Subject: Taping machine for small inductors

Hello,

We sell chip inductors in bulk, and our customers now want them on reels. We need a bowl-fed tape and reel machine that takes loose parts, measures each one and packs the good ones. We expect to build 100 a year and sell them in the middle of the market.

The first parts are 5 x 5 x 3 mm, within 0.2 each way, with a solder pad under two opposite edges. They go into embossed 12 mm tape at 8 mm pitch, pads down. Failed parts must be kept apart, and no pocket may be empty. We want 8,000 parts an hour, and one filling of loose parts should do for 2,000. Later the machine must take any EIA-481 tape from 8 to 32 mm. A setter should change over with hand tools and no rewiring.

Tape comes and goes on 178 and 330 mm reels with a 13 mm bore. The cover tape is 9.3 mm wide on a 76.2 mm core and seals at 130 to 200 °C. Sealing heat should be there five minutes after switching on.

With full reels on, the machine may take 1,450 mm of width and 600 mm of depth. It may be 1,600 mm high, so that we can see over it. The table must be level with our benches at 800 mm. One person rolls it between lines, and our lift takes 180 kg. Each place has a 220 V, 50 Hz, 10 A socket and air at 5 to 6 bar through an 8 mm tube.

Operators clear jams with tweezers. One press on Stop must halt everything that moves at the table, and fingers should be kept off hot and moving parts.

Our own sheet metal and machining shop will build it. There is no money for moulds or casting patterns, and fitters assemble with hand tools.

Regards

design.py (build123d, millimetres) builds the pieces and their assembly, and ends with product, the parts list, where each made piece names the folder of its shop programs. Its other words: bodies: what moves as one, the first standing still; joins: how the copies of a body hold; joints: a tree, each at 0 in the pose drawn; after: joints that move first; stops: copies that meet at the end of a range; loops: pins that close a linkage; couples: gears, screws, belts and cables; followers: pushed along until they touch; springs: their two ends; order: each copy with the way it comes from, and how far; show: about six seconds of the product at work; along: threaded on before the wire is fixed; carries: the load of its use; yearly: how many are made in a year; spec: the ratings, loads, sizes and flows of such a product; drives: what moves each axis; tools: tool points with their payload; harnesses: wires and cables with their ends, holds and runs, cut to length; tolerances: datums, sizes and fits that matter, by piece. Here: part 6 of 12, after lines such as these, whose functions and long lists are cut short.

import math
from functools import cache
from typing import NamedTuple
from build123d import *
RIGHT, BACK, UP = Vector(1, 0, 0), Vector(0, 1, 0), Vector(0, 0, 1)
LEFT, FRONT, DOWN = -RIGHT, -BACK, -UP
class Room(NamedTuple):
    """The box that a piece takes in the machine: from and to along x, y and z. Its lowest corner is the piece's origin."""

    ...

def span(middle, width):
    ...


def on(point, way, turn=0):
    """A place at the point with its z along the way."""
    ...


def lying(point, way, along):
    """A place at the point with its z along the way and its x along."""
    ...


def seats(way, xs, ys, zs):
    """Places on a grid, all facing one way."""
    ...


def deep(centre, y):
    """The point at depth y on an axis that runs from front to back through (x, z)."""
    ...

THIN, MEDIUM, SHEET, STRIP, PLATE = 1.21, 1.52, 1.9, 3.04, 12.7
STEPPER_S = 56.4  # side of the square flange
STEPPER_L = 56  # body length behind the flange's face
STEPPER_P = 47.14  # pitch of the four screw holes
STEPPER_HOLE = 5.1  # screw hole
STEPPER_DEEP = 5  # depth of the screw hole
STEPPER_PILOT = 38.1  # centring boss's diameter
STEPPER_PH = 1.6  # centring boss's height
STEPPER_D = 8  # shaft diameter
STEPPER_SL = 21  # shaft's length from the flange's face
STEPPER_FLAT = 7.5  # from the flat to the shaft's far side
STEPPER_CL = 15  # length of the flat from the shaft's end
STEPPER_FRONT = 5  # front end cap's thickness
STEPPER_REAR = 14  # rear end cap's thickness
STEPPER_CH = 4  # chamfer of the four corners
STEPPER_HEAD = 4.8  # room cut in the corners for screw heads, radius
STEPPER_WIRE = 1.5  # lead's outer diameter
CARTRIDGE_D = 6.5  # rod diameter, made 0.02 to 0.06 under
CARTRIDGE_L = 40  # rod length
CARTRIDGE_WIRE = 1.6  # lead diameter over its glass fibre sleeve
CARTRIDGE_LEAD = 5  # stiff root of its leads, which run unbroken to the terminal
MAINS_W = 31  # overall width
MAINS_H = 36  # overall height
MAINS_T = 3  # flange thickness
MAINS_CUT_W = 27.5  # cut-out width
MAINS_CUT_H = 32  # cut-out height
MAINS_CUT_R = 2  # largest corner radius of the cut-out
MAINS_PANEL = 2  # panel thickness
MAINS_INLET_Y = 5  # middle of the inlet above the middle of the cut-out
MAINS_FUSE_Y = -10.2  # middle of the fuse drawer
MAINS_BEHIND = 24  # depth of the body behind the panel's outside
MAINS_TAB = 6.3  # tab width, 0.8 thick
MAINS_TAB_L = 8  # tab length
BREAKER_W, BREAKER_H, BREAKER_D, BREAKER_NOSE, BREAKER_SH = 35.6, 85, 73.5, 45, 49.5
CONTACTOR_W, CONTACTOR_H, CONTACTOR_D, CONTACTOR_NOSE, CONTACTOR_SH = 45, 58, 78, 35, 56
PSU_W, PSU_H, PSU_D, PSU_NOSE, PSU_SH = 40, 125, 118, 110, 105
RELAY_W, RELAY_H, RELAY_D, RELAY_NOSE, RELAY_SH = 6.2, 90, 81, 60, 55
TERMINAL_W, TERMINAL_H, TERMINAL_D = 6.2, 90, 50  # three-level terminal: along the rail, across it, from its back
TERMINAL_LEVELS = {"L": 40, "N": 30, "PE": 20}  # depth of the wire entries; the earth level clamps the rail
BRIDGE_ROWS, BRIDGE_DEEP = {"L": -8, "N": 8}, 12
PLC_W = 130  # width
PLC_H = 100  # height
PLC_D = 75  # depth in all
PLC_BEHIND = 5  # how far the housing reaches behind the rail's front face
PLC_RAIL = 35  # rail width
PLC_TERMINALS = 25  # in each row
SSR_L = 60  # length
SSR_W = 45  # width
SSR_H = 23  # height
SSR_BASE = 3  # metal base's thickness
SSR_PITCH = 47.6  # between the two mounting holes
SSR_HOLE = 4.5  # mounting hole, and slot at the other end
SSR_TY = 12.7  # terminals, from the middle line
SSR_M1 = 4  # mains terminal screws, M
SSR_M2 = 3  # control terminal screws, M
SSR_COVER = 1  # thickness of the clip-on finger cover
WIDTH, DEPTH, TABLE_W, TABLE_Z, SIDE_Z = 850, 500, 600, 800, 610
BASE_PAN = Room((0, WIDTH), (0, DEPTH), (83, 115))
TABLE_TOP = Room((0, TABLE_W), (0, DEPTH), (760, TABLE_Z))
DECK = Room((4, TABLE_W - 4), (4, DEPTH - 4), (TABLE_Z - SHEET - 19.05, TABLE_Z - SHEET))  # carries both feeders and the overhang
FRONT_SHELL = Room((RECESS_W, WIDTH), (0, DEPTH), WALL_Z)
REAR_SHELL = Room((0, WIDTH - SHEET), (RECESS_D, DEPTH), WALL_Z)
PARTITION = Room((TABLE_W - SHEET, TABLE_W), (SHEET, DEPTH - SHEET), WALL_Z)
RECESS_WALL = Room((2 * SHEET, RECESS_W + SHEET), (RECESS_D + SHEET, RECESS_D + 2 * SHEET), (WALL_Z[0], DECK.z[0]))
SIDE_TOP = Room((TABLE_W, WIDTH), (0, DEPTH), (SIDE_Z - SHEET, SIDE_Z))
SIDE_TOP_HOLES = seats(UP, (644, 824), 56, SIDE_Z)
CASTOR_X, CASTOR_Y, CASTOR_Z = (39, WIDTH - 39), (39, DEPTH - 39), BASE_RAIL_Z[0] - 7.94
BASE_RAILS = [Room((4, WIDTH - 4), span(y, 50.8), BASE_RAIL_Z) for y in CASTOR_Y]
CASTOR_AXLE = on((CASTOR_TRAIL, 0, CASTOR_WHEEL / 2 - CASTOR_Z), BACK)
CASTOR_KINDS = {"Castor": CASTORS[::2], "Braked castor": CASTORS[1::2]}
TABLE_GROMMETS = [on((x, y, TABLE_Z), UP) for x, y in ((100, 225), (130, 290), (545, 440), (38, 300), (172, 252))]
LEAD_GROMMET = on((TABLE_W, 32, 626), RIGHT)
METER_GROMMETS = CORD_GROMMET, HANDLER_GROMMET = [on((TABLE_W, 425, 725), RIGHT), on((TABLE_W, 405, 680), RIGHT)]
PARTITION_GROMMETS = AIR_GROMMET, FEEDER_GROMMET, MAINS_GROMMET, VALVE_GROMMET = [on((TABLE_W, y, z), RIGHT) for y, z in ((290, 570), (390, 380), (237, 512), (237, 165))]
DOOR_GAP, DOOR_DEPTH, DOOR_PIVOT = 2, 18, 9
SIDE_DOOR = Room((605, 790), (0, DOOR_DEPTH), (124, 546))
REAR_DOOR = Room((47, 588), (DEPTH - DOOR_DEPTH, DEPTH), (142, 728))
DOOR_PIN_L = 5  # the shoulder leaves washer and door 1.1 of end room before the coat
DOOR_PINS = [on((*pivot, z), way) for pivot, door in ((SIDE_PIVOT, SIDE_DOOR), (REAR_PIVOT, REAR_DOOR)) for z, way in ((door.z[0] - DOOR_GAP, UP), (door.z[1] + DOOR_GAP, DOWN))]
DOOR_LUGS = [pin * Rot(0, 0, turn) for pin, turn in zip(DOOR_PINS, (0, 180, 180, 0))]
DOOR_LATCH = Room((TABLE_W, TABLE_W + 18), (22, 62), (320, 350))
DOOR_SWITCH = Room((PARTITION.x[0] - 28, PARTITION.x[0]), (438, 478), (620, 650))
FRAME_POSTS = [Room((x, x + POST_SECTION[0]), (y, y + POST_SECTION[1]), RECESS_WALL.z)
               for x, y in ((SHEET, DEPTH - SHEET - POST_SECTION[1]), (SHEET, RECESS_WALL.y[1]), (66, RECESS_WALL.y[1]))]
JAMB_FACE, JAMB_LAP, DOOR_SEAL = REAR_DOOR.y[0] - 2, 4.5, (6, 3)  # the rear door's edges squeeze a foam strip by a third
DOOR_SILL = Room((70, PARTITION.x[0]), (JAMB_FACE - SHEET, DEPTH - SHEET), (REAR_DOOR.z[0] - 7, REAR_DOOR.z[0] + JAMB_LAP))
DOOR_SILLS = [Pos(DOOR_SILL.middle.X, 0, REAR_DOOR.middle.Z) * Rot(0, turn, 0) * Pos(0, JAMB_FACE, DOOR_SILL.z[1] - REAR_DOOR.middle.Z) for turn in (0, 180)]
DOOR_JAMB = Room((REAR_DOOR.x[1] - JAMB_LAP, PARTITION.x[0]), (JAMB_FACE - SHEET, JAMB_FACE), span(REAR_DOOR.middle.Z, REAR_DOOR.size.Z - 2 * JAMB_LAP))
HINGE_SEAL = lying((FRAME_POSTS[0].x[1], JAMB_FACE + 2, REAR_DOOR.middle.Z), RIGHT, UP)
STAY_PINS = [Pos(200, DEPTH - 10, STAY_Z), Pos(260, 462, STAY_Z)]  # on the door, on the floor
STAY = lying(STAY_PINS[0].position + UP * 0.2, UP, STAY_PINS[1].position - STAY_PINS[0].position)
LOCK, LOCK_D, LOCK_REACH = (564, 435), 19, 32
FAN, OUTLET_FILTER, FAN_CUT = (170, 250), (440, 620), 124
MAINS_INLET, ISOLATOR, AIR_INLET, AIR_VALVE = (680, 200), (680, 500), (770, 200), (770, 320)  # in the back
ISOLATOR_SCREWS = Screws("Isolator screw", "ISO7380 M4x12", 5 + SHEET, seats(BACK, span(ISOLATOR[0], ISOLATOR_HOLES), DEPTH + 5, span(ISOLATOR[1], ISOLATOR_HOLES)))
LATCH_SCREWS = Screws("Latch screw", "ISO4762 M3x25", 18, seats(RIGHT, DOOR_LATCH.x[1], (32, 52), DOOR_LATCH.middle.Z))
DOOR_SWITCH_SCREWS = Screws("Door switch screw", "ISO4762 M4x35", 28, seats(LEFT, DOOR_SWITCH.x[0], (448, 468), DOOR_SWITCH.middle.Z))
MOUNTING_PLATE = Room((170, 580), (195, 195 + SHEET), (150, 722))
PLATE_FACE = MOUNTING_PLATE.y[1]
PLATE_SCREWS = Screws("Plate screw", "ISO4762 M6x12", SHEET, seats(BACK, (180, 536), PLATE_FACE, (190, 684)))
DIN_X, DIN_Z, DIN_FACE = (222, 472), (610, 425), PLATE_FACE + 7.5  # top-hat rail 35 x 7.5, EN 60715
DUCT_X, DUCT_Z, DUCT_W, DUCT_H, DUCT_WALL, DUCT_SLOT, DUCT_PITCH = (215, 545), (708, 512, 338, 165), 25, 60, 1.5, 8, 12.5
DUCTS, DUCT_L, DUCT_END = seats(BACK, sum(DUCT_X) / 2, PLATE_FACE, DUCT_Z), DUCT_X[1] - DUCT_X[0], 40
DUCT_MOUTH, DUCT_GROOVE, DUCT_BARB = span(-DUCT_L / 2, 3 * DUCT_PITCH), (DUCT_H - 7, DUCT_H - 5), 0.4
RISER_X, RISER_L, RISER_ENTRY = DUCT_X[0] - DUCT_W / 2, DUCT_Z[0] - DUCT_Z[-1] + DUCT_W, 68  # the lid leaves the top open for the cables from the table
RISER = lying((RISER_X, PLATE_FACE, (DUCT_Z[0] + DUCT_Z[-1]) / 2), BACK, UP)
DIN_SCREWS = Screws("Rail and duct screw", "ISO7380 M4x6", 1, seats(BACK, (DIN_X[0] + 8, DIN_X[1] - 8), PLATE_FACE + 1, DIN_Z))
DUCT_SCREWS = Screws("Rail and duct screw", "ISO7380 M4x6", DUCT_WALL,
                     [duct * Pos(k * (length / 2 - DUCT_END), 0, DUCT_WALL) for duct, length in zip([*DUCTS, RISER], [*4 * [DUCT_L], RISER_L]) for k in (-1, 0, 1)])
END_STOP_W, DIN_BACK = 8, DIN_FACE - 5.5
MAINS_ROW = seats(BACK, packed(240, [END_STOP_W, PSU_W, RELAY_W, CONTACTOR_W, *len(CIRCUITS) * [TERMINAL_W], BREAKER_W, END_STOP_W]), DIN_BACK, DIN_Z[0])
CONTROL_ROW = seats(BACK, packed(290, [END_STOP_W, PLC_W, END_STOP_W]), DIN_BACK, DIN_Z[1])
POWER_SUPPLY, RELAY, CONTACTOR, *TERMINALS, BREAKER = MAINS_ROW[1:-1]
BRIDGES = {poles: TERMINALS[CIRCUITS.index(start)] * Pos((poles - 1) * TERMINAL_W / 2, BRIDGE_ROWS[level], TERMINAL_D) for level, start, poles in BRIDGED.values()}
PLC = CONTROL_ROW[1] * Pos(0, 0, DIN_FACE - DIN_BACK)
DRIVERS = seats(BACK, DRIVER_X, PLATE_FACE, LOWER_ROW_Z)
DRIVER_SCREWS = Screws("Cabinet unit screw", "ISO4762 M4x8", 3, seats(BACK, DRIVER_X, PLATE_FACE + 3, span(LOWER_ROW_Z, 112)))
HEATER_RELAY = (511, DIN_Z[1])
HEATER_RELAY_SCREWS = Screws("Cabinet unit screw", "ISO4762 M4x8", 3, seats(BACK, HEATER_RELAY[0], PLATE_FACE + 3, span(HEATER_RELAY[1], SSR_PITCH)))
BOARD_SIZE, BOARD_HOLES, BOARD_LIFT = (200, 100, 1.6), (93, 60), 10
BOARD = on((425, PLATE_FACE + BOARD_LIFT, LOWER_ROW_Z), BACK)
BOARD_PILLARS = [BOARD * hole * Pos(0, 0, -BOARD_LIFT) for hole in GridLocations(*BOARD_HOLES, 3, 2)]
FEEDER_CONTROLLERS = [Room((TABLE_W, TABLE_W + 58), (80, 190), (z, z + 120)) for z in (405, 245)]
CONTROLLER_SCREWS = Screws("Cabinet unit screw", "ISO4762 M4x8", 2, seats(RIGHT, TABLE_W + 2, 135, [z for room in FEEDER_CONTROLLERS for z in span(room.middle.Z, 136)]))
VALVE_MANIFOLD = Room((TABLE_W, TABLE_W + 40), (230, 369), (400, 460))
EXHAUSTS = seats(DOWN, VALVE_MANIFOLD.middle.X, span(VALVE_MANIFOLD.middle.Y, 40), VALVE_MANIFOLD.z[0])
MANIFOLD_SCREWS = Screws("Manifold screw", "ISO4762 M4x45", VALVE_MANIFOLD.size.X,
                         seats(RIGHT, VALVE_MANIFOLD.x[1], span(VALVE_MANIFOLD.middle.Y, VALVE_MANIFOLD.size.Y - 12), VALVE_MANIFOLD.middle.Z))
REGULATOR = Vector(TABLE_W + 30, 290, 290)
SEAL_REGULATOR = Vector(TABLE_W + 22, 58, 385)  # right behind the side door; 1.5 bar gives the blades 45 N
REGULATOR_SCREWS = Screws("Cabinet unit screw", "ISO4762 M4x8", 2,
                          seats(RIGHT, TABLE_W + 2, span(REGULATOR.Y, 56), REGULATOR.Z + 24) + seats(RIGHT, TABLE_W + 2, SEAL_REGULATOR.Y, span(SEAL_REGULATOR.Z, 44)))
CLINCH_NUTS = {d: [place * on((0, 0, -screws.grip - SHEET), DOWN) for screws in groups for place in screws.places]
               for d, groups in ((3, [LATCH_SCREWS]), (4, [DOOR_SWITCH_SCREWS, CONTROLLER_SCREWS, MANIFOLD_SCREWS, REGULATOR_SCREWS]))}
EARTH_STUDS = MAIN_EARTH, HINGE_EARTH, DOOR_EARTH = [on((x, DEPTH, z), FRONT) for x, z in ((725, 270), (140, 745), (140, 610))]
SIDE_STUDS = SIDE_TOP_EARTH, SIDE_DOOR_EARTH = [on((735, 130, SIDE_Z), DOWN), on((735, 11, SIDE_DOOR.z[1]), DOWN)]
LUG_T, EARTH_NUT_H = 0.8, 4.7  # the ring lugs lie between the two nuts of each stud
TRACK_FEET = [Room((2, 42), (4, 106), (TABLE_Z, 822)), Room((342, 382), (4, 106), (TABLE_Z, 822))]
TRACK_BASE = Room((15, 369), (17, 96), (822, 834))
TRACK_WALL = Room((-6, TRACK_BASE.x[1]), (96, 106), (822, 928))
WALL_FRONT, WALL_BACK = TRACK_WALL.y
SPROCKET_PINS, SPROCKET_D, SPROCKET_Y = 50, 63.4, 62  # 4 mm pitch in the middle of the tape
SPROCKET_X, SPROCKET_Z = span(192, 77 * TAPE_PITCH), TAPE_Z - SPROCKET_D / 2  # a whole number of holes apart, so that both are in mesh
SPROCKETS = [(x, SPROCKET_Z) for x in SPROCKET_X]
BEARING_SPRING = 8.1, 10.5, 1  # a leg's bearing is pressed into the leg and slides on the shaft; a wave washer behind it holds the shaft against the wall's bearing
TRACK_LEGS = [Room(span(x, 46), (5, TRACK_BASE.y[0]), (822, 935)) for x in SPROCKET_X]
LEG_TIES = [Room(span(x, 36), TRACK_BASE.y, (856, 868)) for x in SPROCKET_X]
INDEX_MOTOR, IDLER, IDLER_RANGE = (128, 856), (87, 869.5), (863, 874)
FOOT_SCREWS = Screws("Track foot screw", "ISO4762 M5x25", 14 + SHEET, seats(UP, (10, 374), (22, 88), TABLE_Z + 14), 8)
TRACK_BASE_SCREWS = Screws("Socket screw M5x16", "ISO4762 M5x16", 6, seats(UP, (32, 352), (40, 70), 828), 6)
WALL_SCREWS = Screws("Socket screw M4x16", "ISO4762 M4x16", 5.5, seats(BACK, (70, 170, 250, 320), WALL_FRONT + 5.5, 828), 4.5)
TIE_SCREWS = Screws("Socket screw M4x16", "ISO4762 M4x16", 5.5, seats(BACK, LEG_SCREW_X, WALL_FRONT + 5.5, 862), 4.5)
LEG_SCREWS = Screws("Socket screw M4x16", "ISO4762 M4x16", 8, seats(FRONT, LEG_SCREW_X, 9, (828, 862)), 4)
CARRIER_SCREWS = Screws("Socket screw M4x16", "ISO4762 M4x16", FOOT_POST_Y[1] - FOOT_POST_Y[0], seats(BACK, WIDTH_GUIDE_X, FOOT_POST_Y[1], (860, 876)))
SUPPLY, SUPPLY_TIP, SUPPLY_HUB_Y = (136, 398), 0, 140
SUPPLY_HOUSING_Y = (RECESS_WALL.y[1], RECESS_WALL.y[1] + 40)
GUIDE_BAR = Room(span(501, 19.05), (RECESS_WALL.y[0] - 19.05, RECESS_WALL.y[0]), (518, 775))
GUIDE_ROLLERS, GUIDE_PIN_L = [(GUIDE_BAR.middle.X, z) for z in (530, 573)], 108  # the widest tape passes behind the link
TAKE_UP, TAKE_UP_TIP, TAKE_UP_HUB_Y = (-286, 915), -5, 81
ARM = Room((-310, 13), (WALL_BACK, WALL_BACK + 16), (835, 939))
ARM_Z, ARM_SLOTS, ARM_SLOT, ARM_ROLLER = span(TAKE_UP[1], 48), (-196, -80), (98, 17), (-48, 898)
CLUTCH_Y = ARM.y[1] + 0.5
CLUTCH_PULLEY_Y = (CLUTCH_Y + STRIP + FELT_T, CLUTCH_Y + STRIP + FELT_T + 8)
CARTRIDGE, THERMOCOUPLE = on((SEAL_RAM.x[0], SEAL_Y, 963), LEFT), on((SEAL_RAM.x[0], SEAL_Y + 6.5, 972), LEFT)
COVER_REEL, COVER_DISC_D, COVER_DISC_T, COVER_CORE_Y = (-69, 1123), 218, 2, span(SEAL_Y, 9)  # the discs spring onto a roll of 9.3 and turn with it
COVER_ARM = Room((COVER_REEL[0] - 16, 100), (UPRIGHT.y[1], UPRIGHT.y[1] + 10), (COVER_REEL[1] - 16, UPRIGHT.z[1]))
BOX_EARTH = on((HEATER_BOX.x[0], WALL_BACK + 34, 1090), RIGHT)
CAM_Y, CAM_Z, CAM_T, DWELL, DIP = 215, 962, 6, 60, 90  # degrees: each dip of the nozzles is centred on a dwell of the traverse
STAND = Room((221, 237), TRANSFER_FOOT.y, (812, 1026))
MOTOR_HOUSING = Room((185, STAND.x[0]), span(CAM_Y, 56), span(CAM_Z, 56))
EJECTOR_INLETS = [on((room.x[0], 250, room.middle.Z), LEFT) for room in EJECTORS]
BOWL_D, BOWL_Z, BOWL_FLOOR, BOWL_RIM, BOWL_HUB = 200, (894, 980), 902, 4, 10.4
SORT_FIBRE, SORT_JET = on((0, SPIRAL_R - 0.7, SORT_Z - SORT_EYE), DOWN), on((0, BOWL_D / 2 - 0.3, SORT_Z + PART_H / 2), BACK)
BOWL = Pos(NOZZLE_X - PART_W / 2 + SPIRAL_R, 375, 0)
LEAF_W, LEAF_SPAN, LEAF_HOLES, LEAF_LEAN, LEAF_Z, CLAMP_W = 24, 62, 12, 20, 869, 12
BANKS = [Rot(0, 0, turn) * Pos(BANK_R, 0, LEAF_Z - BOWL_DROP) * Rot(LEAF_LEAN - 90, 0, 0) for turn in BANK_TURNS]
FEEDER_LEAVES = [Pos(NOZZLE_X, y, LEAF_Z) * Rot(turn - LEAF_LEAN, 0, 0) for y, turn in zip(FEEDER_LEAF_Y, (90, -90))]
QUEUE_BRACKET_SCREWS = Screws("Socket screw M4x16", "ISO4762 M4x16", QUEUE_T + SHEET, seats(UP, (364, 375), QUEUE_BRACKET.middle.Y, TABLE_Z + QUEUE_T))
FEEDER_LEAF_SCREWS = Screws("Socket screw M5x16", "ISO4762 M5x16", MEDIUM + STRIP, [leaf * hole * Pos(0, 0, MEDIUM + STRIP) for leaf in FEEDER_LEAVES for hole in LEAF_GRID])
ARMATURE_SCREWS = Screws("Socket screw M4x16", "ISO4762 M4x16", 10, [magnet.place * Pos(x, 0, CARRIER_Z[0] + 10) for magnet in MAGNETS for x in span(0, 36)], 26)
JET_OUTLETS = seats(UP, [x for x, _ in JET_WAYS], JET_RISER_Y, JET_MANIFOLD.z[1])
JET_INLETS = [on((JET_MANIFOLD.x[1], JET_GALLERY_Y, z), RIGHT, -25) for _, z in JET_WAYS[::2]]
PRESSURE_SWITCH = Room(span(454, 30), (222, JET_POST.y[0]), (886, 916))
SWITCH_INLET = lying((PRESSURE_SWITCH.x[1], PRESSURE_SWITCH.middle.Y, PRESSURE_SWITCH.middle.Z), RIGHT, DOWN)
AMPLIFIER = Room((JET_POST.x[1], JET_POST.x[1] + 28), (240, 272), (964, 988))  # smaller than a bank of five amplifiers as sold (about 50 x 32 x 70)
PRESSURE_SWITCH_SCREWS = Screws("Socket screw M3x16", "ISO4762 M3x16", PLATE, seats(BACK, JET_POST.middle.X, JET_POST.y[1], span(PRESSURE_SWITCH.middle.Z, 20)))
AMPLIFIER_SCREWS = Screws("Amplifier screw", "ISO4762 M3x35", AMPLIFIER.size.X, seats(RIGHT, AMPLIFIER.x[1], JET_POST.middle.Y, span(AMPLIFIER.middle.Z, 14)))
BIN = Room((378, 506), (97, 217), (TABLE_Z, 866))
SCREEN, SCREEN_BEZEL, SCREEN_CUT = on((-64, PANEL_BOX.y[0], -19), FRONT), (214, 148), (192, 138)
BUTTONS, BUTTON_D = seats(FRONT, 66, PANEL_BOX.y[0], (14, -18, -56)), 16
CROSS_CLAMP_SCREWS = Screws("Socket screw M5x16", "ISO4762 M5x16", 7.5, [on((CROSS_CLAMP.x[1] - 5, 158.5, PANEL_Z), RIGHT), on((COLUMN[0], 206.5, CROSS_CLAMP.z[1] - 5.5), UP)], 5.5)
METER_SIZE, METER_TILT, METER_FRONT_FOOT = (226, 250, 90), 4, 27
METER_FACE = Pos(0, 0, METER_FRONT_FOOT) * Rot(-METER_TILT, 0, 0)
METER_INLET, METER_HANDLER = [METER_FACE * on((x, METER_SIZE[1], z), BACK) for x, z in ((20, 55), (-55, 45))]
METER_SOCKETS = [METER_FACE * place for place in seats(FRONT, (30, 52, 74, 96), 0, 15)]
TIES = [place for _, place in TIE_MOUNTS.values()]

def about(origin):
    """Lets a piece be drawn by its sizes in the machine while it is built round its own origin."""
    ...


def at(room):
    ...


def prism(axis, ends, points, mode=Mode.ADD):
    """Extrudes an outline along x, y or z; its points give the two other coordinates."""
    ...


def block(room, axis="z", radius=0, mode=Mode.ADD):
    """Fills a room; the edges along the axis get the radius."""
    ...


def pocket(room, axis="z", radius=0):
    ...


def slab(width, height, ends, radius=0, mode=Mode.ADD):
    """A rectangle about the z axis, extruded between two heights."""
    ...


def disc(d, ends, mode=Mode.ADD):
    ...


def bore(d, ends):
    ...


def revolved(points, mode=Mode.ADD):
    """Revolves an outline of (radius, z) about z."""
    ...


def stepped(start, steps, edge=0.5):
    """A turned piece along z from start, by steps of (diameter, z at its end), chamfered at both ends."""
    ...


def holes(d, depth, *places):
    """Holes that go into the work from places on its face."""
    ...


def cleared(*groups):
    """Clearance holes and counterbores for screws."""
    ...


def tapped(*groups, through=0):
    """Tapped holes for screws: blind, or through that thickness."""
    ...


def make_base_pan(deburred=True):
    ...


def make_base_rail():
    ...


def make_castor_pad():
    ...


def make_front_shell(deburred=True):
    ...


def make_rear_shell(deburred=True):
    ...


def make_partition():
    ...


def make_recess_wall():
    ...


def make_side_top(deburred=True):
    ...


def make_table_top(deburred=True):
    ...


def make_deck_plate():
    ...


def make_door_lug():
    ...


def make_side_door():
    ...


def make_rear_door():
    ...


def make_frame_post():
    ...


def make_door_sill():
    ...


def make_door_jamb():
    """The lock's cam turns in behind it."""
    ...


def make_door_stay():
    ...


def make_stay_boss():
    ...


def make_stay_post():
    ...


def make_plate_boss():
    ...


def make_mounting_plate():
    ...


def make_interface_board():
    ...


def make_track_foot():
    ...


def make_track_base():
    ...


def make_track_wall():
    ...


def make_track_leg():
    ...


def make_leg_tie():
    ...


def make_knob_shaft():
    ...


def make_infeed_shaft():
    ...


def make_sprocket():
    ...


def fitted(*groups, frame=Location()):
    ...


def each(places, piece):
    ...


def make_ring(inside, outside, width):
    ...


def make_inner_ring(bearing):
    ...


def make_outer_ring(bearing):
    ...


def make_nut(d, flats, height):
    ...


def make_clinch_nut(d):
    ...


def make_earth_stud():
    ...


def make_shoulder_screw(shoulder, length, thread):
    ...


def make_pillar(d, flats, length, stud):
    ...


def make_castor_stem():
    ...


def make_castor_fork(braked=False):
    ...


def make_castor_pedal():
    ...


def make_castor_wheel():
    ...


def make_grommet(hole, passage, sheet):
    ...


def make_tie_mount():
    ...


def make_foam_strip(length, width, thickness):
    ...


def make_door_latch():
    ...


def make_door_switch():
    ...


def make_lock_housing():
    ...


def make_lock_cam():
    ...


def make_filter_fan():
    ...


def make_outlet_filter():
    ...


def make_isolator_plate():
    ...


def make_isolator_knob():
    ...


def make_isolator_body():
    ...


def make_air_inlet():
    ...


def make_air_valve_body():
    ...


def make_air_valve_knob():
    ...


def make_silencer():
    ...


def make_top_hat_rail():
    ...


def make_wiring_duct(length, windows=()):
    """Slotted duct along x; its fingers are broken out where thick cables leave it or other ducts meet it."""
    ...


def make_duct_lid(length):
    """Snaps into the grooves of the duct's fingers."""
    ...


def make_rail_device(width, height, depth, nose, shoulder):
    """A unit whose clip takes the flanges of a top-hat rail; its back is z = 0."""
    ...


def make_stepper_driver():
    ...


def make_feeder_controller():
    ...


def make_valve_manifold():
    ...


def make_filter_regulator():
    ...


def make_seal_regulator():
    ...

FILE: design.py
def make_pressure_switch():
    with BuildPart() as switch, about(PRESSURE_SWITCH):
        block(PRESSURE_SWITCH, "y", 2)
        with Locations(on(PRESSURE_SWITCH.middle + FRONT * PRESSURE_SWITCH.size.Y / 2, FRONT)):
            pocket(Room(span(0, 24), (-4, 11), (-0.6, 0)))
            with Locations((0, -10)), GridLocations(8, 0, 3, 1):
                slab(6, 4, (0, 0.8), 1)
        holes(5, 4.5, SWITCH_INLET)
        tapped(PRESSURE_SWITCH_SCREWS)
    return switch.part


def make_amplifier():
    with BuildPart() as amplifier, about(AMPLIFIER):
        block(AMPLIFIER, "x", 4)
        cleared(AMPLIFIER_SCREWS)
    return amplifier.part


def make_bin():
    (width, depth, height), rim, wall = BIN.size, 4, 2
    with BuildPart() as box:
        for inset, floor, mode in ((rim, 0, Mode.ADD), (rim + wall, wall, Mode.SUBTRACT)):
            with BuildSketch(Plane.XY.offset(height)):
                RectangleRounded(width - 2 * inset, depth - 2 * inset, 12 - inset)
            extrude(amount=height - floor, dir=DOWN, taper=3, mode=mode)
            if mode == Mode.ADD:
                slab(width, depth, (height - 10, height), 5)
                slab(width - 10, depth - 10, (0, 4), 5)
                with GridLocations(width - 28, 0, 2, 1):  # ribs
                    slab(2.5, depth - 5, (4, height - 10))
                with GridLocations(0, depth - 28, 1, 2):
                    slab(width - 5, 2.5, (4, height - 10))
                slab(50, depth, (height - 20, height - 10), 2)  # grips
                slab(56, depth - 9, (12, 38))  # label frames
    return box.part


# ================================================================ bought: operator controls and meter
def make_touch_panel():
    with BuildPart() as panel:
        slab(*SCREEN_BEZEL, (0, 5), 3)
        chamfer(panel.edges().group_by(Axis.Z)[-1], 2)
        slab(SCREEN_CUT[0] - 0.3, SCREEN_CUT[1] - 0.3, (-32, 0), 1)
    return panel.part


def make_touch_panel_face():
    with BuildPart() as face:
        slab(SCREEN_BEZEL[0] - 19, SCREEN_BEZEL[1] - 9, (5, 6), 1)
        slab(152, 84, (5, 6), mode=Mode.SUBTRACT)
    return face.part


def make_pane(width, height, ends):
    with BuildPart() as pane:
        slab(width, height, ends)
    return pane.part


def make_button_body(bezel):
    with BuildPart() as body:
        stepped(-30, [(14, -14), (BUTTON_D, 0), (bezel, 6)], 0.8)
        bore(13.6, (-1, 6))
    return body.part


def make_button_cap():
    with BuildPart() as cap:
        revolved([(0, 1), (6.75, 1), (6.75, 10, 1.5), (0, 10)])
    return cap.part


def make_mushroom_cap():
    with BuildPart() as cap:
        revolved([(0, 1), (6.75, 1), (6.75, 9), (15, 9), (15, 18, 4), (0, 18)])
    return cap.part


def make_selector_knob():
    with BuildPart() as knob:
        stepped(-1, [(13.5, 6.1), (20, 11)])
        prism("z", (11, 22), [(-10, -4, 2), (16, -2, 1.5), (16, 2, 1.5), (-10, 4, 2)])
    return knob.part


def make_meter_case():
    width, depth, height = METER_SIZE
    with BuildPart() as case:
        with Locations(METER_FACE):
            block(Room(span(0, width), (0, 40), (0, height)), "y", 7)
            block(Room(span(0, width - 14), (40, depth), (3, height - 3)), "y", 8)
        with GridLocations(width - 70, 0, 2, 1):  # tilt feet in front, pads behind
            block(Room(span(0, 16), (10, 20), (0, METER_FRONT_FOOT + 2)), "z", 2)
            block(Room(span(0, 16), (depth - 30, depth - 10), (0, 18)), "z", 2)
        with Locations(*METER_SOCKETS, METER_FACE * on((4, 0, 15), FRONT)):
            stepped(-1, [(13, 2), (9.6, 10)])
            with Locations(on((0, 0, 6.5), RIGHT)):
                disc(1.9, span(0, 11))  # bayonet studs, IEC 61169-8
        with Locations(METER_FACE * on((-47, 0, 12), FRONT)):  # USB A
            slab(13.2, 5.8, (-9, 0), 0.5, Mode.SUBTRACT)
            with Locations((0, 1.2)):
                slab(11, 1.8, (-9, -0.5))
        with Locations(METER_INLET):  # IEC 60320 C14
            slab(25.5, 17.5, (-17, 0), 3, Mode.SUBTRACT)
            with Locations((-7, 2), (0, -2), (7, 2)):
                slab(2, 4, (-17, -0.5))
        with Locations(METER_HANDLER):  # D-sub 9
            slab(17, 8.5, (-6, 0), 2.5, Mode.SUBTRACT)
    return case.part


def make_meter_keys():
    with BuildPart() as keys:
        slab(140, 58, (0, 0.4), 2)
        with Locations((40, 3)), GridLocations(15, 12.5, 4, 4):
            slab(10, 8, (0.4, 3), 3)
        with Locations((-60, -2)), GridLocations(0, 11, 1, 5):
            slab(11, 6, (0.4, 3), 2)
        with Locations((-20, -14)), GridLocations(16, 0, 3, 1):
            slab(12, 7, (0.4, 3), 3)
        with Locations((-20, 24)), GridLocations(32, 0, 2, 1):  # pass and fail lamps
            slab(7, 3, (0.4, 1.2), 1)
        with Locations((-20, 11)):
            disc(8, (0.4, 3))
            with PolarLocations(11, 4):
                slab(7, 10, (0.4, 3), 3)
    return keys.part


def make_test_plug():
    with BuildPart() as plug:
        stepped(3, [(14.5, 17), (10, 28), (7, 42)])
        bore(9.7, (3, 10))
        bore(11.4, span(6.5, 2))
        slab(2.1, 11.4, (3, 6.5), mode=Mode.SUBTRACT)
    return plug.part


# ================================================================ bought: units to their data sheets
def stepper_body(top, tall):
    """A length of the body behind the flange, with room for the screw heads."""
    with BuildPart() as body:
        slab(STEPPER_S, STEPPER_S, (top - tall, top))
        chamfer(body.edges().filter_by(Axis.Z), STEPPER_CH)
        with PolarLocations(STEPPER_P / math.sqrt(2), 4, 45):
            bore(2 * STEPPER_HEAD, (top - tall, top))
            pocket(Room((0, STEPPER_S), span(0, 2 * STEPPER_HEAD), (top - tall, top)))
    return body.part


def make_stepper_caps():
    with BuildPart() as caps:
        with Locations((0, 0, -STEPPER_FRONT / 2)):
            Box(STEPPER_S, STEPPER_S, STEPPER_FRONT)
        chamfer(caps.edges().filter_by(Axis.Z), STEPPER_CH)
        with Locations((0, 0, STEPPER_PH / 2)):
            Cylinder(STEPPER_PILOT / 2, STEPPER_PH)
        with Locations((0, 0, STEPPER_PH)):
            Hole(STEPPER_D / 2 + 0.1, STEPPER_PH + STEPPER_FRONT - 1)
            CounterBoreHole(STEPPER_D / 2 + 0.1, STEPPER_D * 0.9, 0.6, STEPPER_PH + 1)  # shallow recess in front of the bearing
        with Locations(*[(x, y, 0) for x in (-STEPPER_P / 2, STEPPER_P / 2) for y in (-STEPPER_P / 2, STEPPER_P / 2)]):
            Hole(STEPPER_HOLE / 2, STEPPER_DEEP)
        add(stepper_body(STEPPER_REAR - STEPPER_L, STEPPER_REAR))
        with Locations((0, -STEPPER_S / 2, STEPPER_REAR * 0.6 - STEPPER_L)):
            Box(4 * STEPPER_WIRE + 1.5, 4, STEPPER_WIRE + 1.5, mode=Mode.SUBTRACT)  # where the leads come out
    return caps.part


def make_stepper_stator():
    return stepper_body(-STEPPER_FRONT, STEPPER_L - STEPPER_FRONT - STEPPER_REAR)


def make_stepper_shaft():
    low = 1.2 - STEPPER_FRONT
    with BuildPart() as shaft:
        with Locations((0, 0, (STEPPER_SL + low) / 2)):
            Cylinder(STEPPER_D / 2, STEPPER_SL - low)
        chamfer(shaft.edges().group_by(Axis.Z)[-1], 0.06 * STEPPER_D)
        pocket(Room(span(0, STEPPER_D), (STEPPER_FLAT - STEPPER_D / 2, STEPPER_D), (STEPPER_SL - STEPPER_CL, STEPPER_SL)))
    return shaft.part


def make_stepper_leads():
    with BuildPart() as leads:
        with Locations(*[Location((k * STEPPER_WIRE * 1.05, -STEPPER_S / 2 - 5, STEPPER_REAR * 0.6 - STEPPER_L), (90, 0, 0)) for k in (-1.5, -0.5, 0.5, 1.5)]):
            Cylinder(STEPPER_WIRE / 2, 14)
    return leads.part

def make_cartridge_rod():
    with BuildPart() as rod:
        Cylinder(CARTRIDGE_D / 2, CARTRIDGE_L, align=(Align.CENTER, Align.CENTER, Align.MIN))
        chamfer(rod.edges().sort_by(Axis.Z)[0], CARTRIDGE_D * 0.05)  # the welded end disc
        with Locations((0, 0, CARTRIDGE_L)):  # the sheath's open end, which holds the plug
            Cylinder(CARTRIDGE_D / 2 - 0.5, 3, align=(Align.CENTER, Align.CENTER, Align.MAX), mode=Mode.SUBTRACT)
    return rod.part


def make_cartridge_end_plug():
    with BuildPart() as plug:
        with Locations((0, 0, CARTRIDGE_L - 3)):
            Cylinder(CARTRIDGE_D / 2 - 0.5, 2.6, align=(Align.CENTER, Align.CENTER, Align.MIN))
        with Locations((-CARTRIDGE_D * 0.2, 0, CARTRIDGE_L), (CARTRIDGE_D * 0.2, 0, CARTRIDGE_L)):
            Cylinder(CARTRIDGE_WIRE / 2, 8, mode=Mode.SUBTRACT)
    return plug.part


def make_cartridge_leads():
    with BuildPart() as leads:
        with GridLocations(0.4 * CARTRIDGE_D, 0, 2, 1):
            disc(CARTRIDGE_WIRE, (CARTRIDGE_L - 3, CARTRIDGE_L + CARTRIDGE_LEAD))
    return leads.part


def make_mains_inlet():
    floor = MAINS_T - 16.5  # the pins stand on it
    with BuildPart() as inlet:
        with BuildSketch():
            RectangleRounded(MAINS_W, MAINS_H, 2)
        extrude(amount=MAINS_T)
        with BuildSketch():
            RectangleRounded(MAINS_CUT_W - 0.4, MAINS_CUT_H - 0.4, MAINS_CUT_R + 0.3)
        extrude(amount=-MAINS_BEHIND)
        with BuildSketch(Plane.XY.offset(MAINS_T)):
            with Locations((0, MAINS_INLET_Y)):
                Polygon((-12.3, -8.3), (12.3, -8.3), (12.3, 3.3), (7.3, 8.3), (-7.3, 8.3), (-12.3, 3.3), align=None)
        extrude(amount=-16.5, mode=Mode.SUBTRACT)
        with Locations((-7, MAINS_INLET_Y - 2, floor - 0.5), (7, MAINS_INLET_Y - 2, floor - 0.5), (0, MAINS_INLET_Y + 2, floor - 0.5)):
            Box(2, 4, 15.5, align=(Align.CENTER, Align.CENTER, Align.MIN))
        with Locations((-7, MAINS_INLET_Y - 2, -MAINS_BEHIND), (7, MAINS_INLET_Y - 2, -MAINS_BEHIND), (0, MAINS_INLET_Y + 2, -MAINS_BEHIND)):
            Box(0.8, MAINS_TAB, 2 * MAINS_TAB_L)
        for side in (-1, 1):  # snaps that spring out behind the panel
            with BuildSketch(Plane.XZ):
                Polygon((side * (MAINS_CUT_W / 2 - 0.5), -MAINS_PANEL - 0.1), (side * (MAINS_CUT_W / 2 + 1), -MAINS_PANEL - 0.1),
                        (side * (MAINS_CUT_W / 2 - 0.5), -MAINS_PANEL - 7), align=None)
            extrude(amount=4, both=True)
        with BuildSketch(Plane.XY.offset(MAINS_T)):
            with Locations((0, MAINS_FUSE_Y)):
                Rectangle(24, 8)
                Rectangle(23, 7, mode=Mode.SUBTRACT)
            with Locations((0, MAINS_FUSE_Y + 3)):
                Rectangle(7, 2)  # notch to pull the drawer out
        extrude(amount=-1.5, mode=Mode.SUBTRACT)
    return inlet.part


def make_inlet_boot():
    """It is stretched over the inlet's body and covers the tabs with their receptacles."""
    with BuildPart() as boot:
        slab(MAINS_CUT_W + 2, MAINS_CUT_H + 2, (-60, -12), 3.5)
        slab(MAINS_CUT_W - 2, MAINS_CUT_H - 2.2, (-58.5, -12), MAINS_CUT_R + 0.25, Mode.SUBTRACT)
        holes(10, 2, on((0, MAINS_INLET_Y, -60), DOWN))
    return boot.part


def wire_clamps(height, shoulder, depth, pitch, count, d):
    """Wire entries in the top and the bottom of a rail device, and the wells of their screws in its shoulders."""
    with GridLocations(pitch, 0, count, 1):
        holes(d, 6, *[on((0, side * height / 2, depth), BACK * side) for side in (-1, 1)])
        holes(d + 0.5, 3, *[Pos(0, y, shoulder) for y in span(0, height - d - 4)])


def make_breaker():
    with BuildPart() as breaker:
        add(make_rail_device(BREAKER_W, BREAKER_H, BREAKER_D, BREAKER_NOSE, BREAKER_SH))
        wire_clamps(BREAKER_H, BREAKER_SH, 30, BREAKER_W / 2, 2, 6.5)
        slab(BREAKER_W - 6, 18, (BREAKER_D - 3, BREAKER_D), 1, Mode.SUBTRACT)
        prism("x", span(0, BREAKER_W - 8), [(4, BREAKER_D - 3), (-4, BREAKER_D - 3), (-10, BREAKER_D + 5, 1), (-6, BREAKER_D + 7, 1)])  # the toggle, on
    return breaker.part


def make_contactor_case():
    with BuildPart() as contactor:
        add(make_rail_device(CONTACTOR_W, CONTACTOR_H, CONTACTOR_D, CONTACTOR_NOSE, CONTACTOR_SH))
        wire_clamps(CONTACTOR_H, CONTACTOR_SH, 22, 9, 5, 5)
        slab(8, 12, (CONTACTOR_D - 3, CONTACTOR_D), 1, Mode.SUBTRACT)  # shows the armature's position
    return contactor.part


def make_psu_case():
    with BuildPart() as supply:
        add(make_rail_device(PSU_W, PSU_H, PSU_D, PSU_NOSE, PSU_SH))
        wire_clamps(PSU_H, PSU_SH, 45, 5.08, 7, 3)
        with GridLocations(5, PSU_H, 7, 2):  # vents
            slab(2.5, 3, (56, PSU_SH - 10), mode=Mode.SUBTRACT)
    return supply.part


def make_relay_case():
    with BuildPart() as relay:
        add(make_rail_device(RELAY_W, RELAY_H, RELAY_D, RELAY_NOSE, RELAY_SH))
        for depth in span(33, 20):
            wire_clamps(RELAY_H, RELAY_SH, depth, 0, 1, 3.5)
    return relay.part


def make_terminal_case():
    with BuildPart() as terminal:
        add(make_rail_device(TERMINAL_W, TERMINAL_H, TERMINAL_D, TERMINAL_H - 30, TERMINAL_D - 5))
        holes(4, 8, *[on((0, side * TERMINAL_H / 2, z), BACK * side) for side in (-1, 1) for z in TERMINAL_LEVELS.values()])
        with Locations(*[(0, y, TERMINAL_D) for y in BRIDGE_ROWS.values()]):
            slab(3, 1, (-BRIDGE_DEEP, 0), mode=Mode.SUBTRACT)
    return terminal.part


def make_terminal_bridge(poles):
    with BuildPart() as bridge:
        slab(poles * TERMINAL_W - 1, 3, (0, 4))
        with GridLocations(TERMINAL_W, 0, poles, 1):
            slab(3, 1.04, (-BRIDGE_DEEP, 0))
    return bridge.part


def make_plc_housing():
    with BuildPart() as housing:
        with Locations((0, 0, -PLC_BEHIND)):
            Box(PLC_W, PLC_H, PLC_D * 0.7, align=(Align.CENTER, Align.CENTER, Align.MIN))
            Box(PLC_W, PLC_H * 0.5, PLC_D, align=(Align.CENTER, Align.CENTER, Align.MIN))  # the front with lamps
        Box(PLC_W, PLC_RAIL + 0.4, 1.3, align=(Align.CENTER, Align.CENTER, Align.MAX), mode=Mode.SUBTRACT)  # room for the rail's flanges
        Box(PLC_W, PLC_RAIL - 4, PLC_BEHIND, align=(Align.CENTER, Align.CENTER, Align.MAX), mode=Mode.SUBTRACT)  # hook above and latch below stay
        count = PLC_TERMINALS
        with Locations((0, PLC_H * 0.4, PLC_D * 0.7 - PLC_BEHIND), (0, -PLC_H * 0.4, PLC_D * 0.7 - PLC_BEHIND)):
            with GridLocations(5.08, 1, count, 1):
                Cylinder(1.8, 6, mode=Mode.SUBTRACT)  # terminal screws
        with Locations((0, PLC_H / 2, PLC_D * 0.5), (0, -PLC_H / 2, PLC_D * 0.5)):
            with GridLocations(5.08, 1, count, 1):
                Box(3, 12, 3, mode=Mode.SUBTRACT)  # wire entries
    return housing.part


def make_ssr_base():
    with BuildPart() as base:
        with Locations((0, 0, SSR_BASE / 2)):
            Box(SSR_L, SSR_W, SSR_BASE)
        fillet(base.edges().filter_by(Axis.Z), 2)
        with Locations((-SSR_PITCH / 2, 0, SSR_BASE), (SSR_PITCH / 2, 0, SSR_BASE)):
            Hole(SSR_HOLE / 2)
        with Locations((SSR_PITCH / 2 + 10, 0, SSR_BASE / 2)):
            Box(20, SSR_HOLE, SSR_BASE, mode=Mode.SUBTRACT)
    return base.part


def make_ssr_body():
    tall = SSR_H - SSR_BASE
    seat = SSR_BASE + 0.55 * tall  # the terminals' level
    with BuildPart() as body:
        with Locations((0, 0, SSR_BASE + tall / 2)):
            Box(SSR_L - 1, SSR_W - 1, tall)
        fillet(body.edges().filter_by(Axis.Z), 2)
        fillet(body.faces().sort_by(Axis.Z)[-1].edges(), 0.8)
        for end in (-1, 1):
            with Locations((end * SSR_PITCH / 2, 0, SSR_BASE + tall / 2)):  # room for the mounting screw's head
                Cylinder(SSR_HOLE + 0.5, tall, mode=Mode.SUBTRACT)
            with Locations((end * (SSR_PITCH / 2 + 10), 0, SSR_BASE + tall / 2)):
                Box(20, 2 * SSR_HOLE + 1, tall, mode=Mode.SUBTRACT)
            with Locations(*[(end * (SSR_PITCH / 2 + 3), side * SSR_TY, seat + 10) for side in (-1, 1)]):
                Box(17, 11, 20, mode=Mode.SUBTRACT)
        with Locations((8, 0, SSR_H)):
            Cylinder(1.5, 2, mode=Mode.SUBTRACT)
    return body.part


def make_ssr_terminals():
    seat = SSR_BASE + 0.55 * (SSR_H - SSR_BASE)
    with BuildPart() as terminals:
        for end, size in ((-1, SSR_M1), (1, SSR_M2)):
            for side in (-1, 1):
                with Locations((end * (SSR_PITCH / 2 + 0.5), side * SSR_TY, seat + 0.5)):
                    Box(10, 9, 1)
                with Locations((end * (SSR_PITCH / 2 + 0.5), side * SSR_TY, seat + 1 + 0.35 * size)):
                    Cylinder(size, 0.7 * size)
                with Locations((end * (SSR_PITCH / 2 + 0.5), side * SSR_TY, seat + 1 + 0.7 * size)):
                    Box(0.3 * size, 1.3 * size, 0.6 * size, mode=Mode.SUBTRACT)
                    Box(1.3 * size, 0.3 * size, 0.6 * size, mode=Mode.SUBTRACT)
    return terminals.part


def make_ssr_cover():
    with BuildPart() as cover:
        slab(SSR_L + 6, SSR_W, (SSR_H, SSR_H + SSR_COVER), 2)
    return cover.part


def make_ssr_lamp():
    with BuildPart() as lamp:
        with Locations((8, 0, SSR_H - 0.5)):
            Cylinder(1.5, 1)
    return lamp.part


# ================================================================ places of repeated pieces
BRAKES = [on(deep(SUPPLY, SUPPLY_HOUSING_Y[1]), BACK), on(deep(COVER_REEL, COVER_ARM.y[1]), BACK), on(deep(TAKE_UP, CLUTCH_PULLEY_Y[1]), BACK)]
CLUTCH = on(deep(TAKE_UP, CLUTCH_Y), BACK)
SPROCKET_BEARINGS = [on(deep(centre, y), way) for centre in SPROCKETS for y, way in zip(TRACK_BASE.y, (FRONT, BACK))]
SPINDLE_FRONTS = [on(deep(SUPPLY, SUPPLY_HOUSING_Y[0]), BACK), on(deep(TAKE_UP, ARM.y[0]), BACK)]
SUPPLY_REAR, TAKE_UP_REAR = on(deep(SUPPLY, SUPPLY_HOUSING_Y[1]), FRONT), on(deep(TAKE_UP, ARM.y[1]), FRONT)
CAM_BEARINGS = [on((x, CAM_Y, CAM_Z), way) for x, way in zip(STAND.x, (RIGHT, LEFT))]
GUIDE_PINS = [on(deep(centre, GUIDE_BAR.y[0]), FRONT) for centre in GUIDE_ROLLERS]
ARM_PIN = on(deep(ARM_ROLLER, ARM.y[0]), FRONT)
LEAVES = [BOWL * bank * Pos(0, 0, z) for z in (0, MEDIUM + STRIP) for bank in BANKS] + FEEDER_LEAVES
STEPPERS = [on(deep(INDEX_MOTOR, WALL_BACK), FRONT, 90), on((MOTOR_HOUSING.x[0], CAM_Y, CAM_Z), RIGHT)]
STUDS, LUGS = [*EARTH_STUDS, BOX_EARTH, *SIDE_STUDS], (2, 1, 1, 2, 1, 1)
LUG_SEATS = [stud * Pos(0, 0, (MEDIUM if stud is BOX_EARTH else SHEET) + EARTH_NUT_H) for stud in STUDS]
ELBOWS = EJECTOR_INLETS + [JET_INLETS[0], SWITCH_INLET, JET_INLETS[1]]
JET_BARBS = JET_OUTLETS + [BOWL * Pos(0, 0, BOWL_Z[0]) * SORT_JET]
SORT_HEAD = BOWL * Pos(0, 0, BOWL_Z[0]) * SORT_FIBRE
SSR, CARTRIDGE_END = on(deep(HEATER_RELAY, PLATE_FACE), BACK, 90), CARTRIDGE * Pos(0, 0, -CARTRIDGE_L)
LEAF_ENDS = [sorted((leaf * Pos(0, y) for y in span(0, LEAF_SPAN)), key=lambda end: end.position.Z) for leaf in LEAVES]


def on_camshaft(x):
    return on((x, CAM_Y, CAM_Z), RIGHT)


def in_back(centre, behind=0):
    return on(deep(centre, DEPTH - behind), BACK, 180)


if __name__ == "__main__":
    assembly = Compound(children=[
        at(BASE_PAN) * make_base_pan(),  # Base pan-1
        *each(map(at, BASE_RAILS), make_base_rail()),  # Base rail
        *each(seats(UP, CASTOR_X, CASTOR_Y, CASTOR_Z), make_castor_pad()),  # Castor pad
        at(FRONT_SHELL) * make_front_shell(),  # Front shell-1
        at(REAR_SHELL) * make_rear_shell(),  # Rear shell-1
        at(PARTITION) * make_partition(),  # Partition-1
        *each(CLINCH_NUTS[3], make_clinch_nut(3)),  # Latch nut
        *each(CLINCH_NUTS[4], make_clinch_nut(4)),  # Partition nut
        *each(STUDS, make_earth_stud()),  # Earth stud
        *each([seat * Pos(0, 0, z) for seat, lugs in zip(LUG_SEATS, LUGS) for z in (-EARTH_NUT_H, lugs * LUG_T)], make_nut(5, 8, EARTH_NUT_H)),  # Earth nut
        at(RECESS_WALL) * make_recess_wall(),  # Recess wall-1
        at(SIDE_TOP) * make_side_top(),  # Side top-1
        at(DECK) * make_deck_plate(),  # Deck plate-1
        at(TABLE_TOP) * make_table_top(),  # Table top-1
        *each(DOOR_LUGS, make_door_lug()),  # Door lug
        *each(map(at, FRAME_POSTS), make_frame_post()),  # Frame post
        *each(DOOR_SILLS, make_door_sill()),  # Door sill
        at(DOOR_JAMB) * make_door_jamb(),  # Door jamb-1
        *each([sill * on((0, 0, -DOOR_SEAL[0] / 2), BACK) for sill in DOOR_SILLS], make_foam_strip(DOOR_SILL.size.X, *DOOR_SEAL)),  # Sill seal
        lying((DOOR_JAMB.x[0] + DOOR_SEAL[0] / 2, JAMB_FACE, DOOR_JAMB.middle.Z), BACK, UP) * make_foam_strip(DOOR_JAMB.size.Z, *DOOR_SEAL),  # Jamb seal-1
        HINGE_SEAL * make_foam_strip(DOOR_JAMB.size.Z, 10, 10),  # Hinge seal-1
        STAY * make_door_stay(),  # Door stay-1
        STAY_PINS[0] * make_stay_boss(),  # Stay boss-1
        STAY_PINS[1] * make_stay_post(),  # Stay post-1
        *each(STAY_PINS, make_shoulder_screw(6, 4, 5)),  # Stay pin
        *each([place * Pos(0, 0, RECESS_WALL.y[1] - PLATE_FACE) for place in PLATE_SCREWS.places], make_plate_boss()),  # Plate boss
        *each(CASTOR_KINDS["Castor"], make_castor_stem()),  # Castor stem
        *each(CASTOR_KINDS["Castor"], make_castor_fork()),  # Castor fork
        *each([place * CASTOR_AXLE for place in CASTOR_KINDS["Castor"]], make_castor_wheel()),  # Castor wheel
        *each(CASTOR_KINDS["Braked castor"], make_castor_stem()),  # Braked castor stem
        *each(CASTOR_KINDS["Braked castor"], make_castor_fork(braked=True)),  # Braked castor fork
        *each([place * CASTOR_AXLE for place in CASTOR_KINDS["Braked castor"]], make_castor_wheel()),  # Braked castor wheel
        *each(CASTOR_KINDS["Braked castor"], make_castor_pedal()),  # Braked castor pedal
        *each(TABLE_GROMMETS + PARTITION_GROMMETS, make_grommet(30, 24, SHEET)),  # Table grommet
        *each(TIES, make_tie_mount()),  # Tie mount
        *each([LEAD_GROMMET, *METER_GROMMETS], make_grommet(20, 15, SHEET)),  # Lead grommet
        *each(SIDE_TOP_HOLES, make_grommet(12, 0, SHEET)),  # Blind grommet
        at(SIDE_DOOR) * make_side_door(),  # Side door-1
        at(REAR_DOOR) * make_rear_door(),  # Rear door-1
        *each(DOOR_PINS, make_shoulder_screw(6, DOOR_PIN_L, 5)),  # Door pin
        *each(DOOR_PINS[::2], make_ring(6.2, 12, DOOR_GAP)),  # Door washer
        at(DOOR_LATCH) * make_door_latch(),  # Door latch-1
        *fitted(LATCH_SCREWS),  # Latch screw
        at(DOOR_SWITCH) * make_door_switch(),  # Door switch-1
        *fitted(DOOR_SWITCH_SCREWS),  # Door switch screw
        in_back(LOCK) * make_lock_housing(),  # Lock housing-1
        in_back(LOCK, SHEET + 3) * make_nut(LOCK_D, 22, 3),  # Lock nut-1
        in_back(LOCK) * make_lock_cam(),  # Lock cam-1
        in_back(FAN) * make_filter_fan(),  # Filter fan-1
        in_back(OUTLET_FILTER) * make_outlet_filter(),  # Outlet filter-1
        in_back(MAINS_INLET) * make_mains_inlet(),  # Mains inlet-1
        in_back(MAINS_INLET) * make_inlet_boot(),  # Inlet boot-1
        in_back(ISOLATOR) * make_isolator_plate(),  # Isolator plate-1
        in_back(ISOLATOR) * make_isolator_knob(),  # Isolator knob-1
        in_back(ISOLATOR, SHEET) * make_isolator_body(),  # Isolator body-1
        *fitted(ISOLATOR_SCREWS),  # Isolator screw
        in_back(AIR_INLET) * make_air_inlet(),  # Air inlet-1
        in_back(AIR_INLET, SHEET + 4) * make_nut(16, 19, 4),  # Air inlet nut-1
        in_back(AIR_VALVE) * make_air_valve_body(),  # Air valve body-1
        in_back(AIR_VALVE) * make_nut(16, 19, 4),  # Air valve nut-1
        in_back(AIR_VALVE) * make_air_valve_knob(),  # Air valve knob-1

        at(MOUNTING_PLATE) * make_mounting_plate(),  # Mounting plate-1
        *fitted(PLATE_SCREWS),  # Plate screw
        *each([Pos(DIN_X[0], PLATE_FACE, z) for z in DIN_Z], make_top_hat_rail()),  # Top-hat rail
        *fitted(DIN_SCREWS, DUCT_SCREWS),  # Rail and duct screw
        *each(DUCTS[:2], make_wiring_duct(DUCT_L, [DUCT_MOUTH, span(0, 9 * DUCT_PITCH)])),  # Mains duct
        *each(DUCTS[2:], make_wiring_duct(DUCT_L, [DUCT_MOUTH])),  # Wiring duct
        RISER * make_wiring_duct(RISER_L, [span(z - RISER.position.Z, 2 * DUCT_W) for z in DUCT_Z]),  # Riser duct-1
        *each(DUCTS, make_duct_lid(DUCT_L - 4)),  # Duct lid
        RISER * Pos(-RISER_ENTRY / 2, 0) * make_duct_lid(RISER_L - RISER_ENTRY),  # Riser lid-1
        *each([row[end] for row in (MAINS_ROW, CONTROL_ROW) for end in (0, -1)], make_rail_device(END_STOP_W, 45, 35, 24, 20)),  # End stop
        BREAKER * make_breaker(),  # Breaker-1
        CONTACTOR * make_contactor_case(),  # Contactor-1
        POWER_SUPPLY * make_psu_case(),  # Power supply-1
        *each(TERMINALS, make_terminal_case()),  # Rail terminal
        BRIDGES[5] * make_terminal_bridge(5),  # Long bridge-1
        BRIDGES[3] * make_terminal_bridge(3),  # Short bridge-1
        BRIDGES[6] * make_terminal_bridge(6),  # Long neutral bridge-1
        BRIDGES[4] * make_terminal_bridge(4),  # Short neutral bridge-1
        PLC * make_plc_housing(),  # PLC-1
        RELAY * make_relay_case(),  # Winder relay-1
        *each(DRIVERS, make_stepper_driver()),  # Stepper driver
        *fitted(DRIVER_SCREWS, HEATER_RELAY_SCREWS, CONTROLLER_SCREWS, REGULATOR_SCREWS),  # Cabinet unit screw
        SSR * make_ssr_base(),  # Heater relay base-1
        SSR * make_ssr_body(),  # Heater relay body-1
        SSR * make_ssr_terminals(),  # Heater relay terminals-1
        SSR * make_ssr_lamp(),  # Heater relay lamp-1
        SSR * make_ssr_cover(),  # Heater relay cover-1
        *each(BOARD_PILLARS, make_pillar(3, 5.5, BOARD_LIFT, 6)),  # Board pillar
        BOARD * make_interface_board(),  # Interface board-1
        *each(map(at, FEEDER_CONTROLLERS), make_feeder_controller()),  # Feeder controller
        at(VALVE_MANIFOLD) * make_valve_manifold(),  # Valve manifold-1
        *fitted(MANIFOLD_SCREWS),  # Manifold screw
        *each(EXHAUSTS, make_silencer()),  # Silencer
        Pos(REGULATOR) * make_filter_regulator(),  # Filter regulator-1
        Pos(SEAL_REGULATOR) * make_seal_regulator(),  # Seal regulator-1

        *each([Pos(room.middle) * Rot(0, 0, turn) for room, turn in zip(TRACK_FEET, (0, 180))], make_track_foot()),  # Track foot
        *fitted(FOOT_SCREWS),  # Track foot screw
        at(TRACK_BASE) * make_track_base(),  # Track base-1
        *fitted(TRACK_BASE_SCREWS, FEEDER_LEAF_SCREWS, CROSS_CLAMP_SCREWS),  # Socket screw M5x16
        at(TRACK_WALL) * make_track_wall(),  # Track wall-1
        *fitted(WALL_SCREWS, TIE_SCREWS, LEG_SCREWS, CARRIER_SCREWS, QUEUE_BRACKET_SCREWS, ARMATURE_SCREWS),  # Socket screw M4x16
        *each(map(at, LEG_TIES), make_leg_tie()),  # Leg tie
        *each(map(at, TRACK_LEGS), make_track_leg()),  # Track leg
        *each(SPROCKET_BEARINGS, make_outer_ring("688")),  # Sprocket bearing outer
        *each(SPROCKET_BEARINGS, make_inner_ring("688")),  # Sprocket bearing inner

        *each([bearing * Pos(0, 0, -BEARING_SPRING[2]) for bearing in SPROCKET_BEARINGS[::2]], make_ring(*BEARING_SPRING)),  # Bearing spring
        on(deep(SPROCKETS[0], TRACK_BASE.y[0]), BACK) * make_knob_shaft(),  # Knob shaft-1
        on(deep(SPROCKETS[1], TRACK_BASE.y[0]), BACK) * make_infeed_shaft(),  # Infeed shaft-1
        *each(seats(BACK, SPROCKET_X, SPROCKET_Y, SPROCKET_Z), make_sprocket()),  # Sprocket
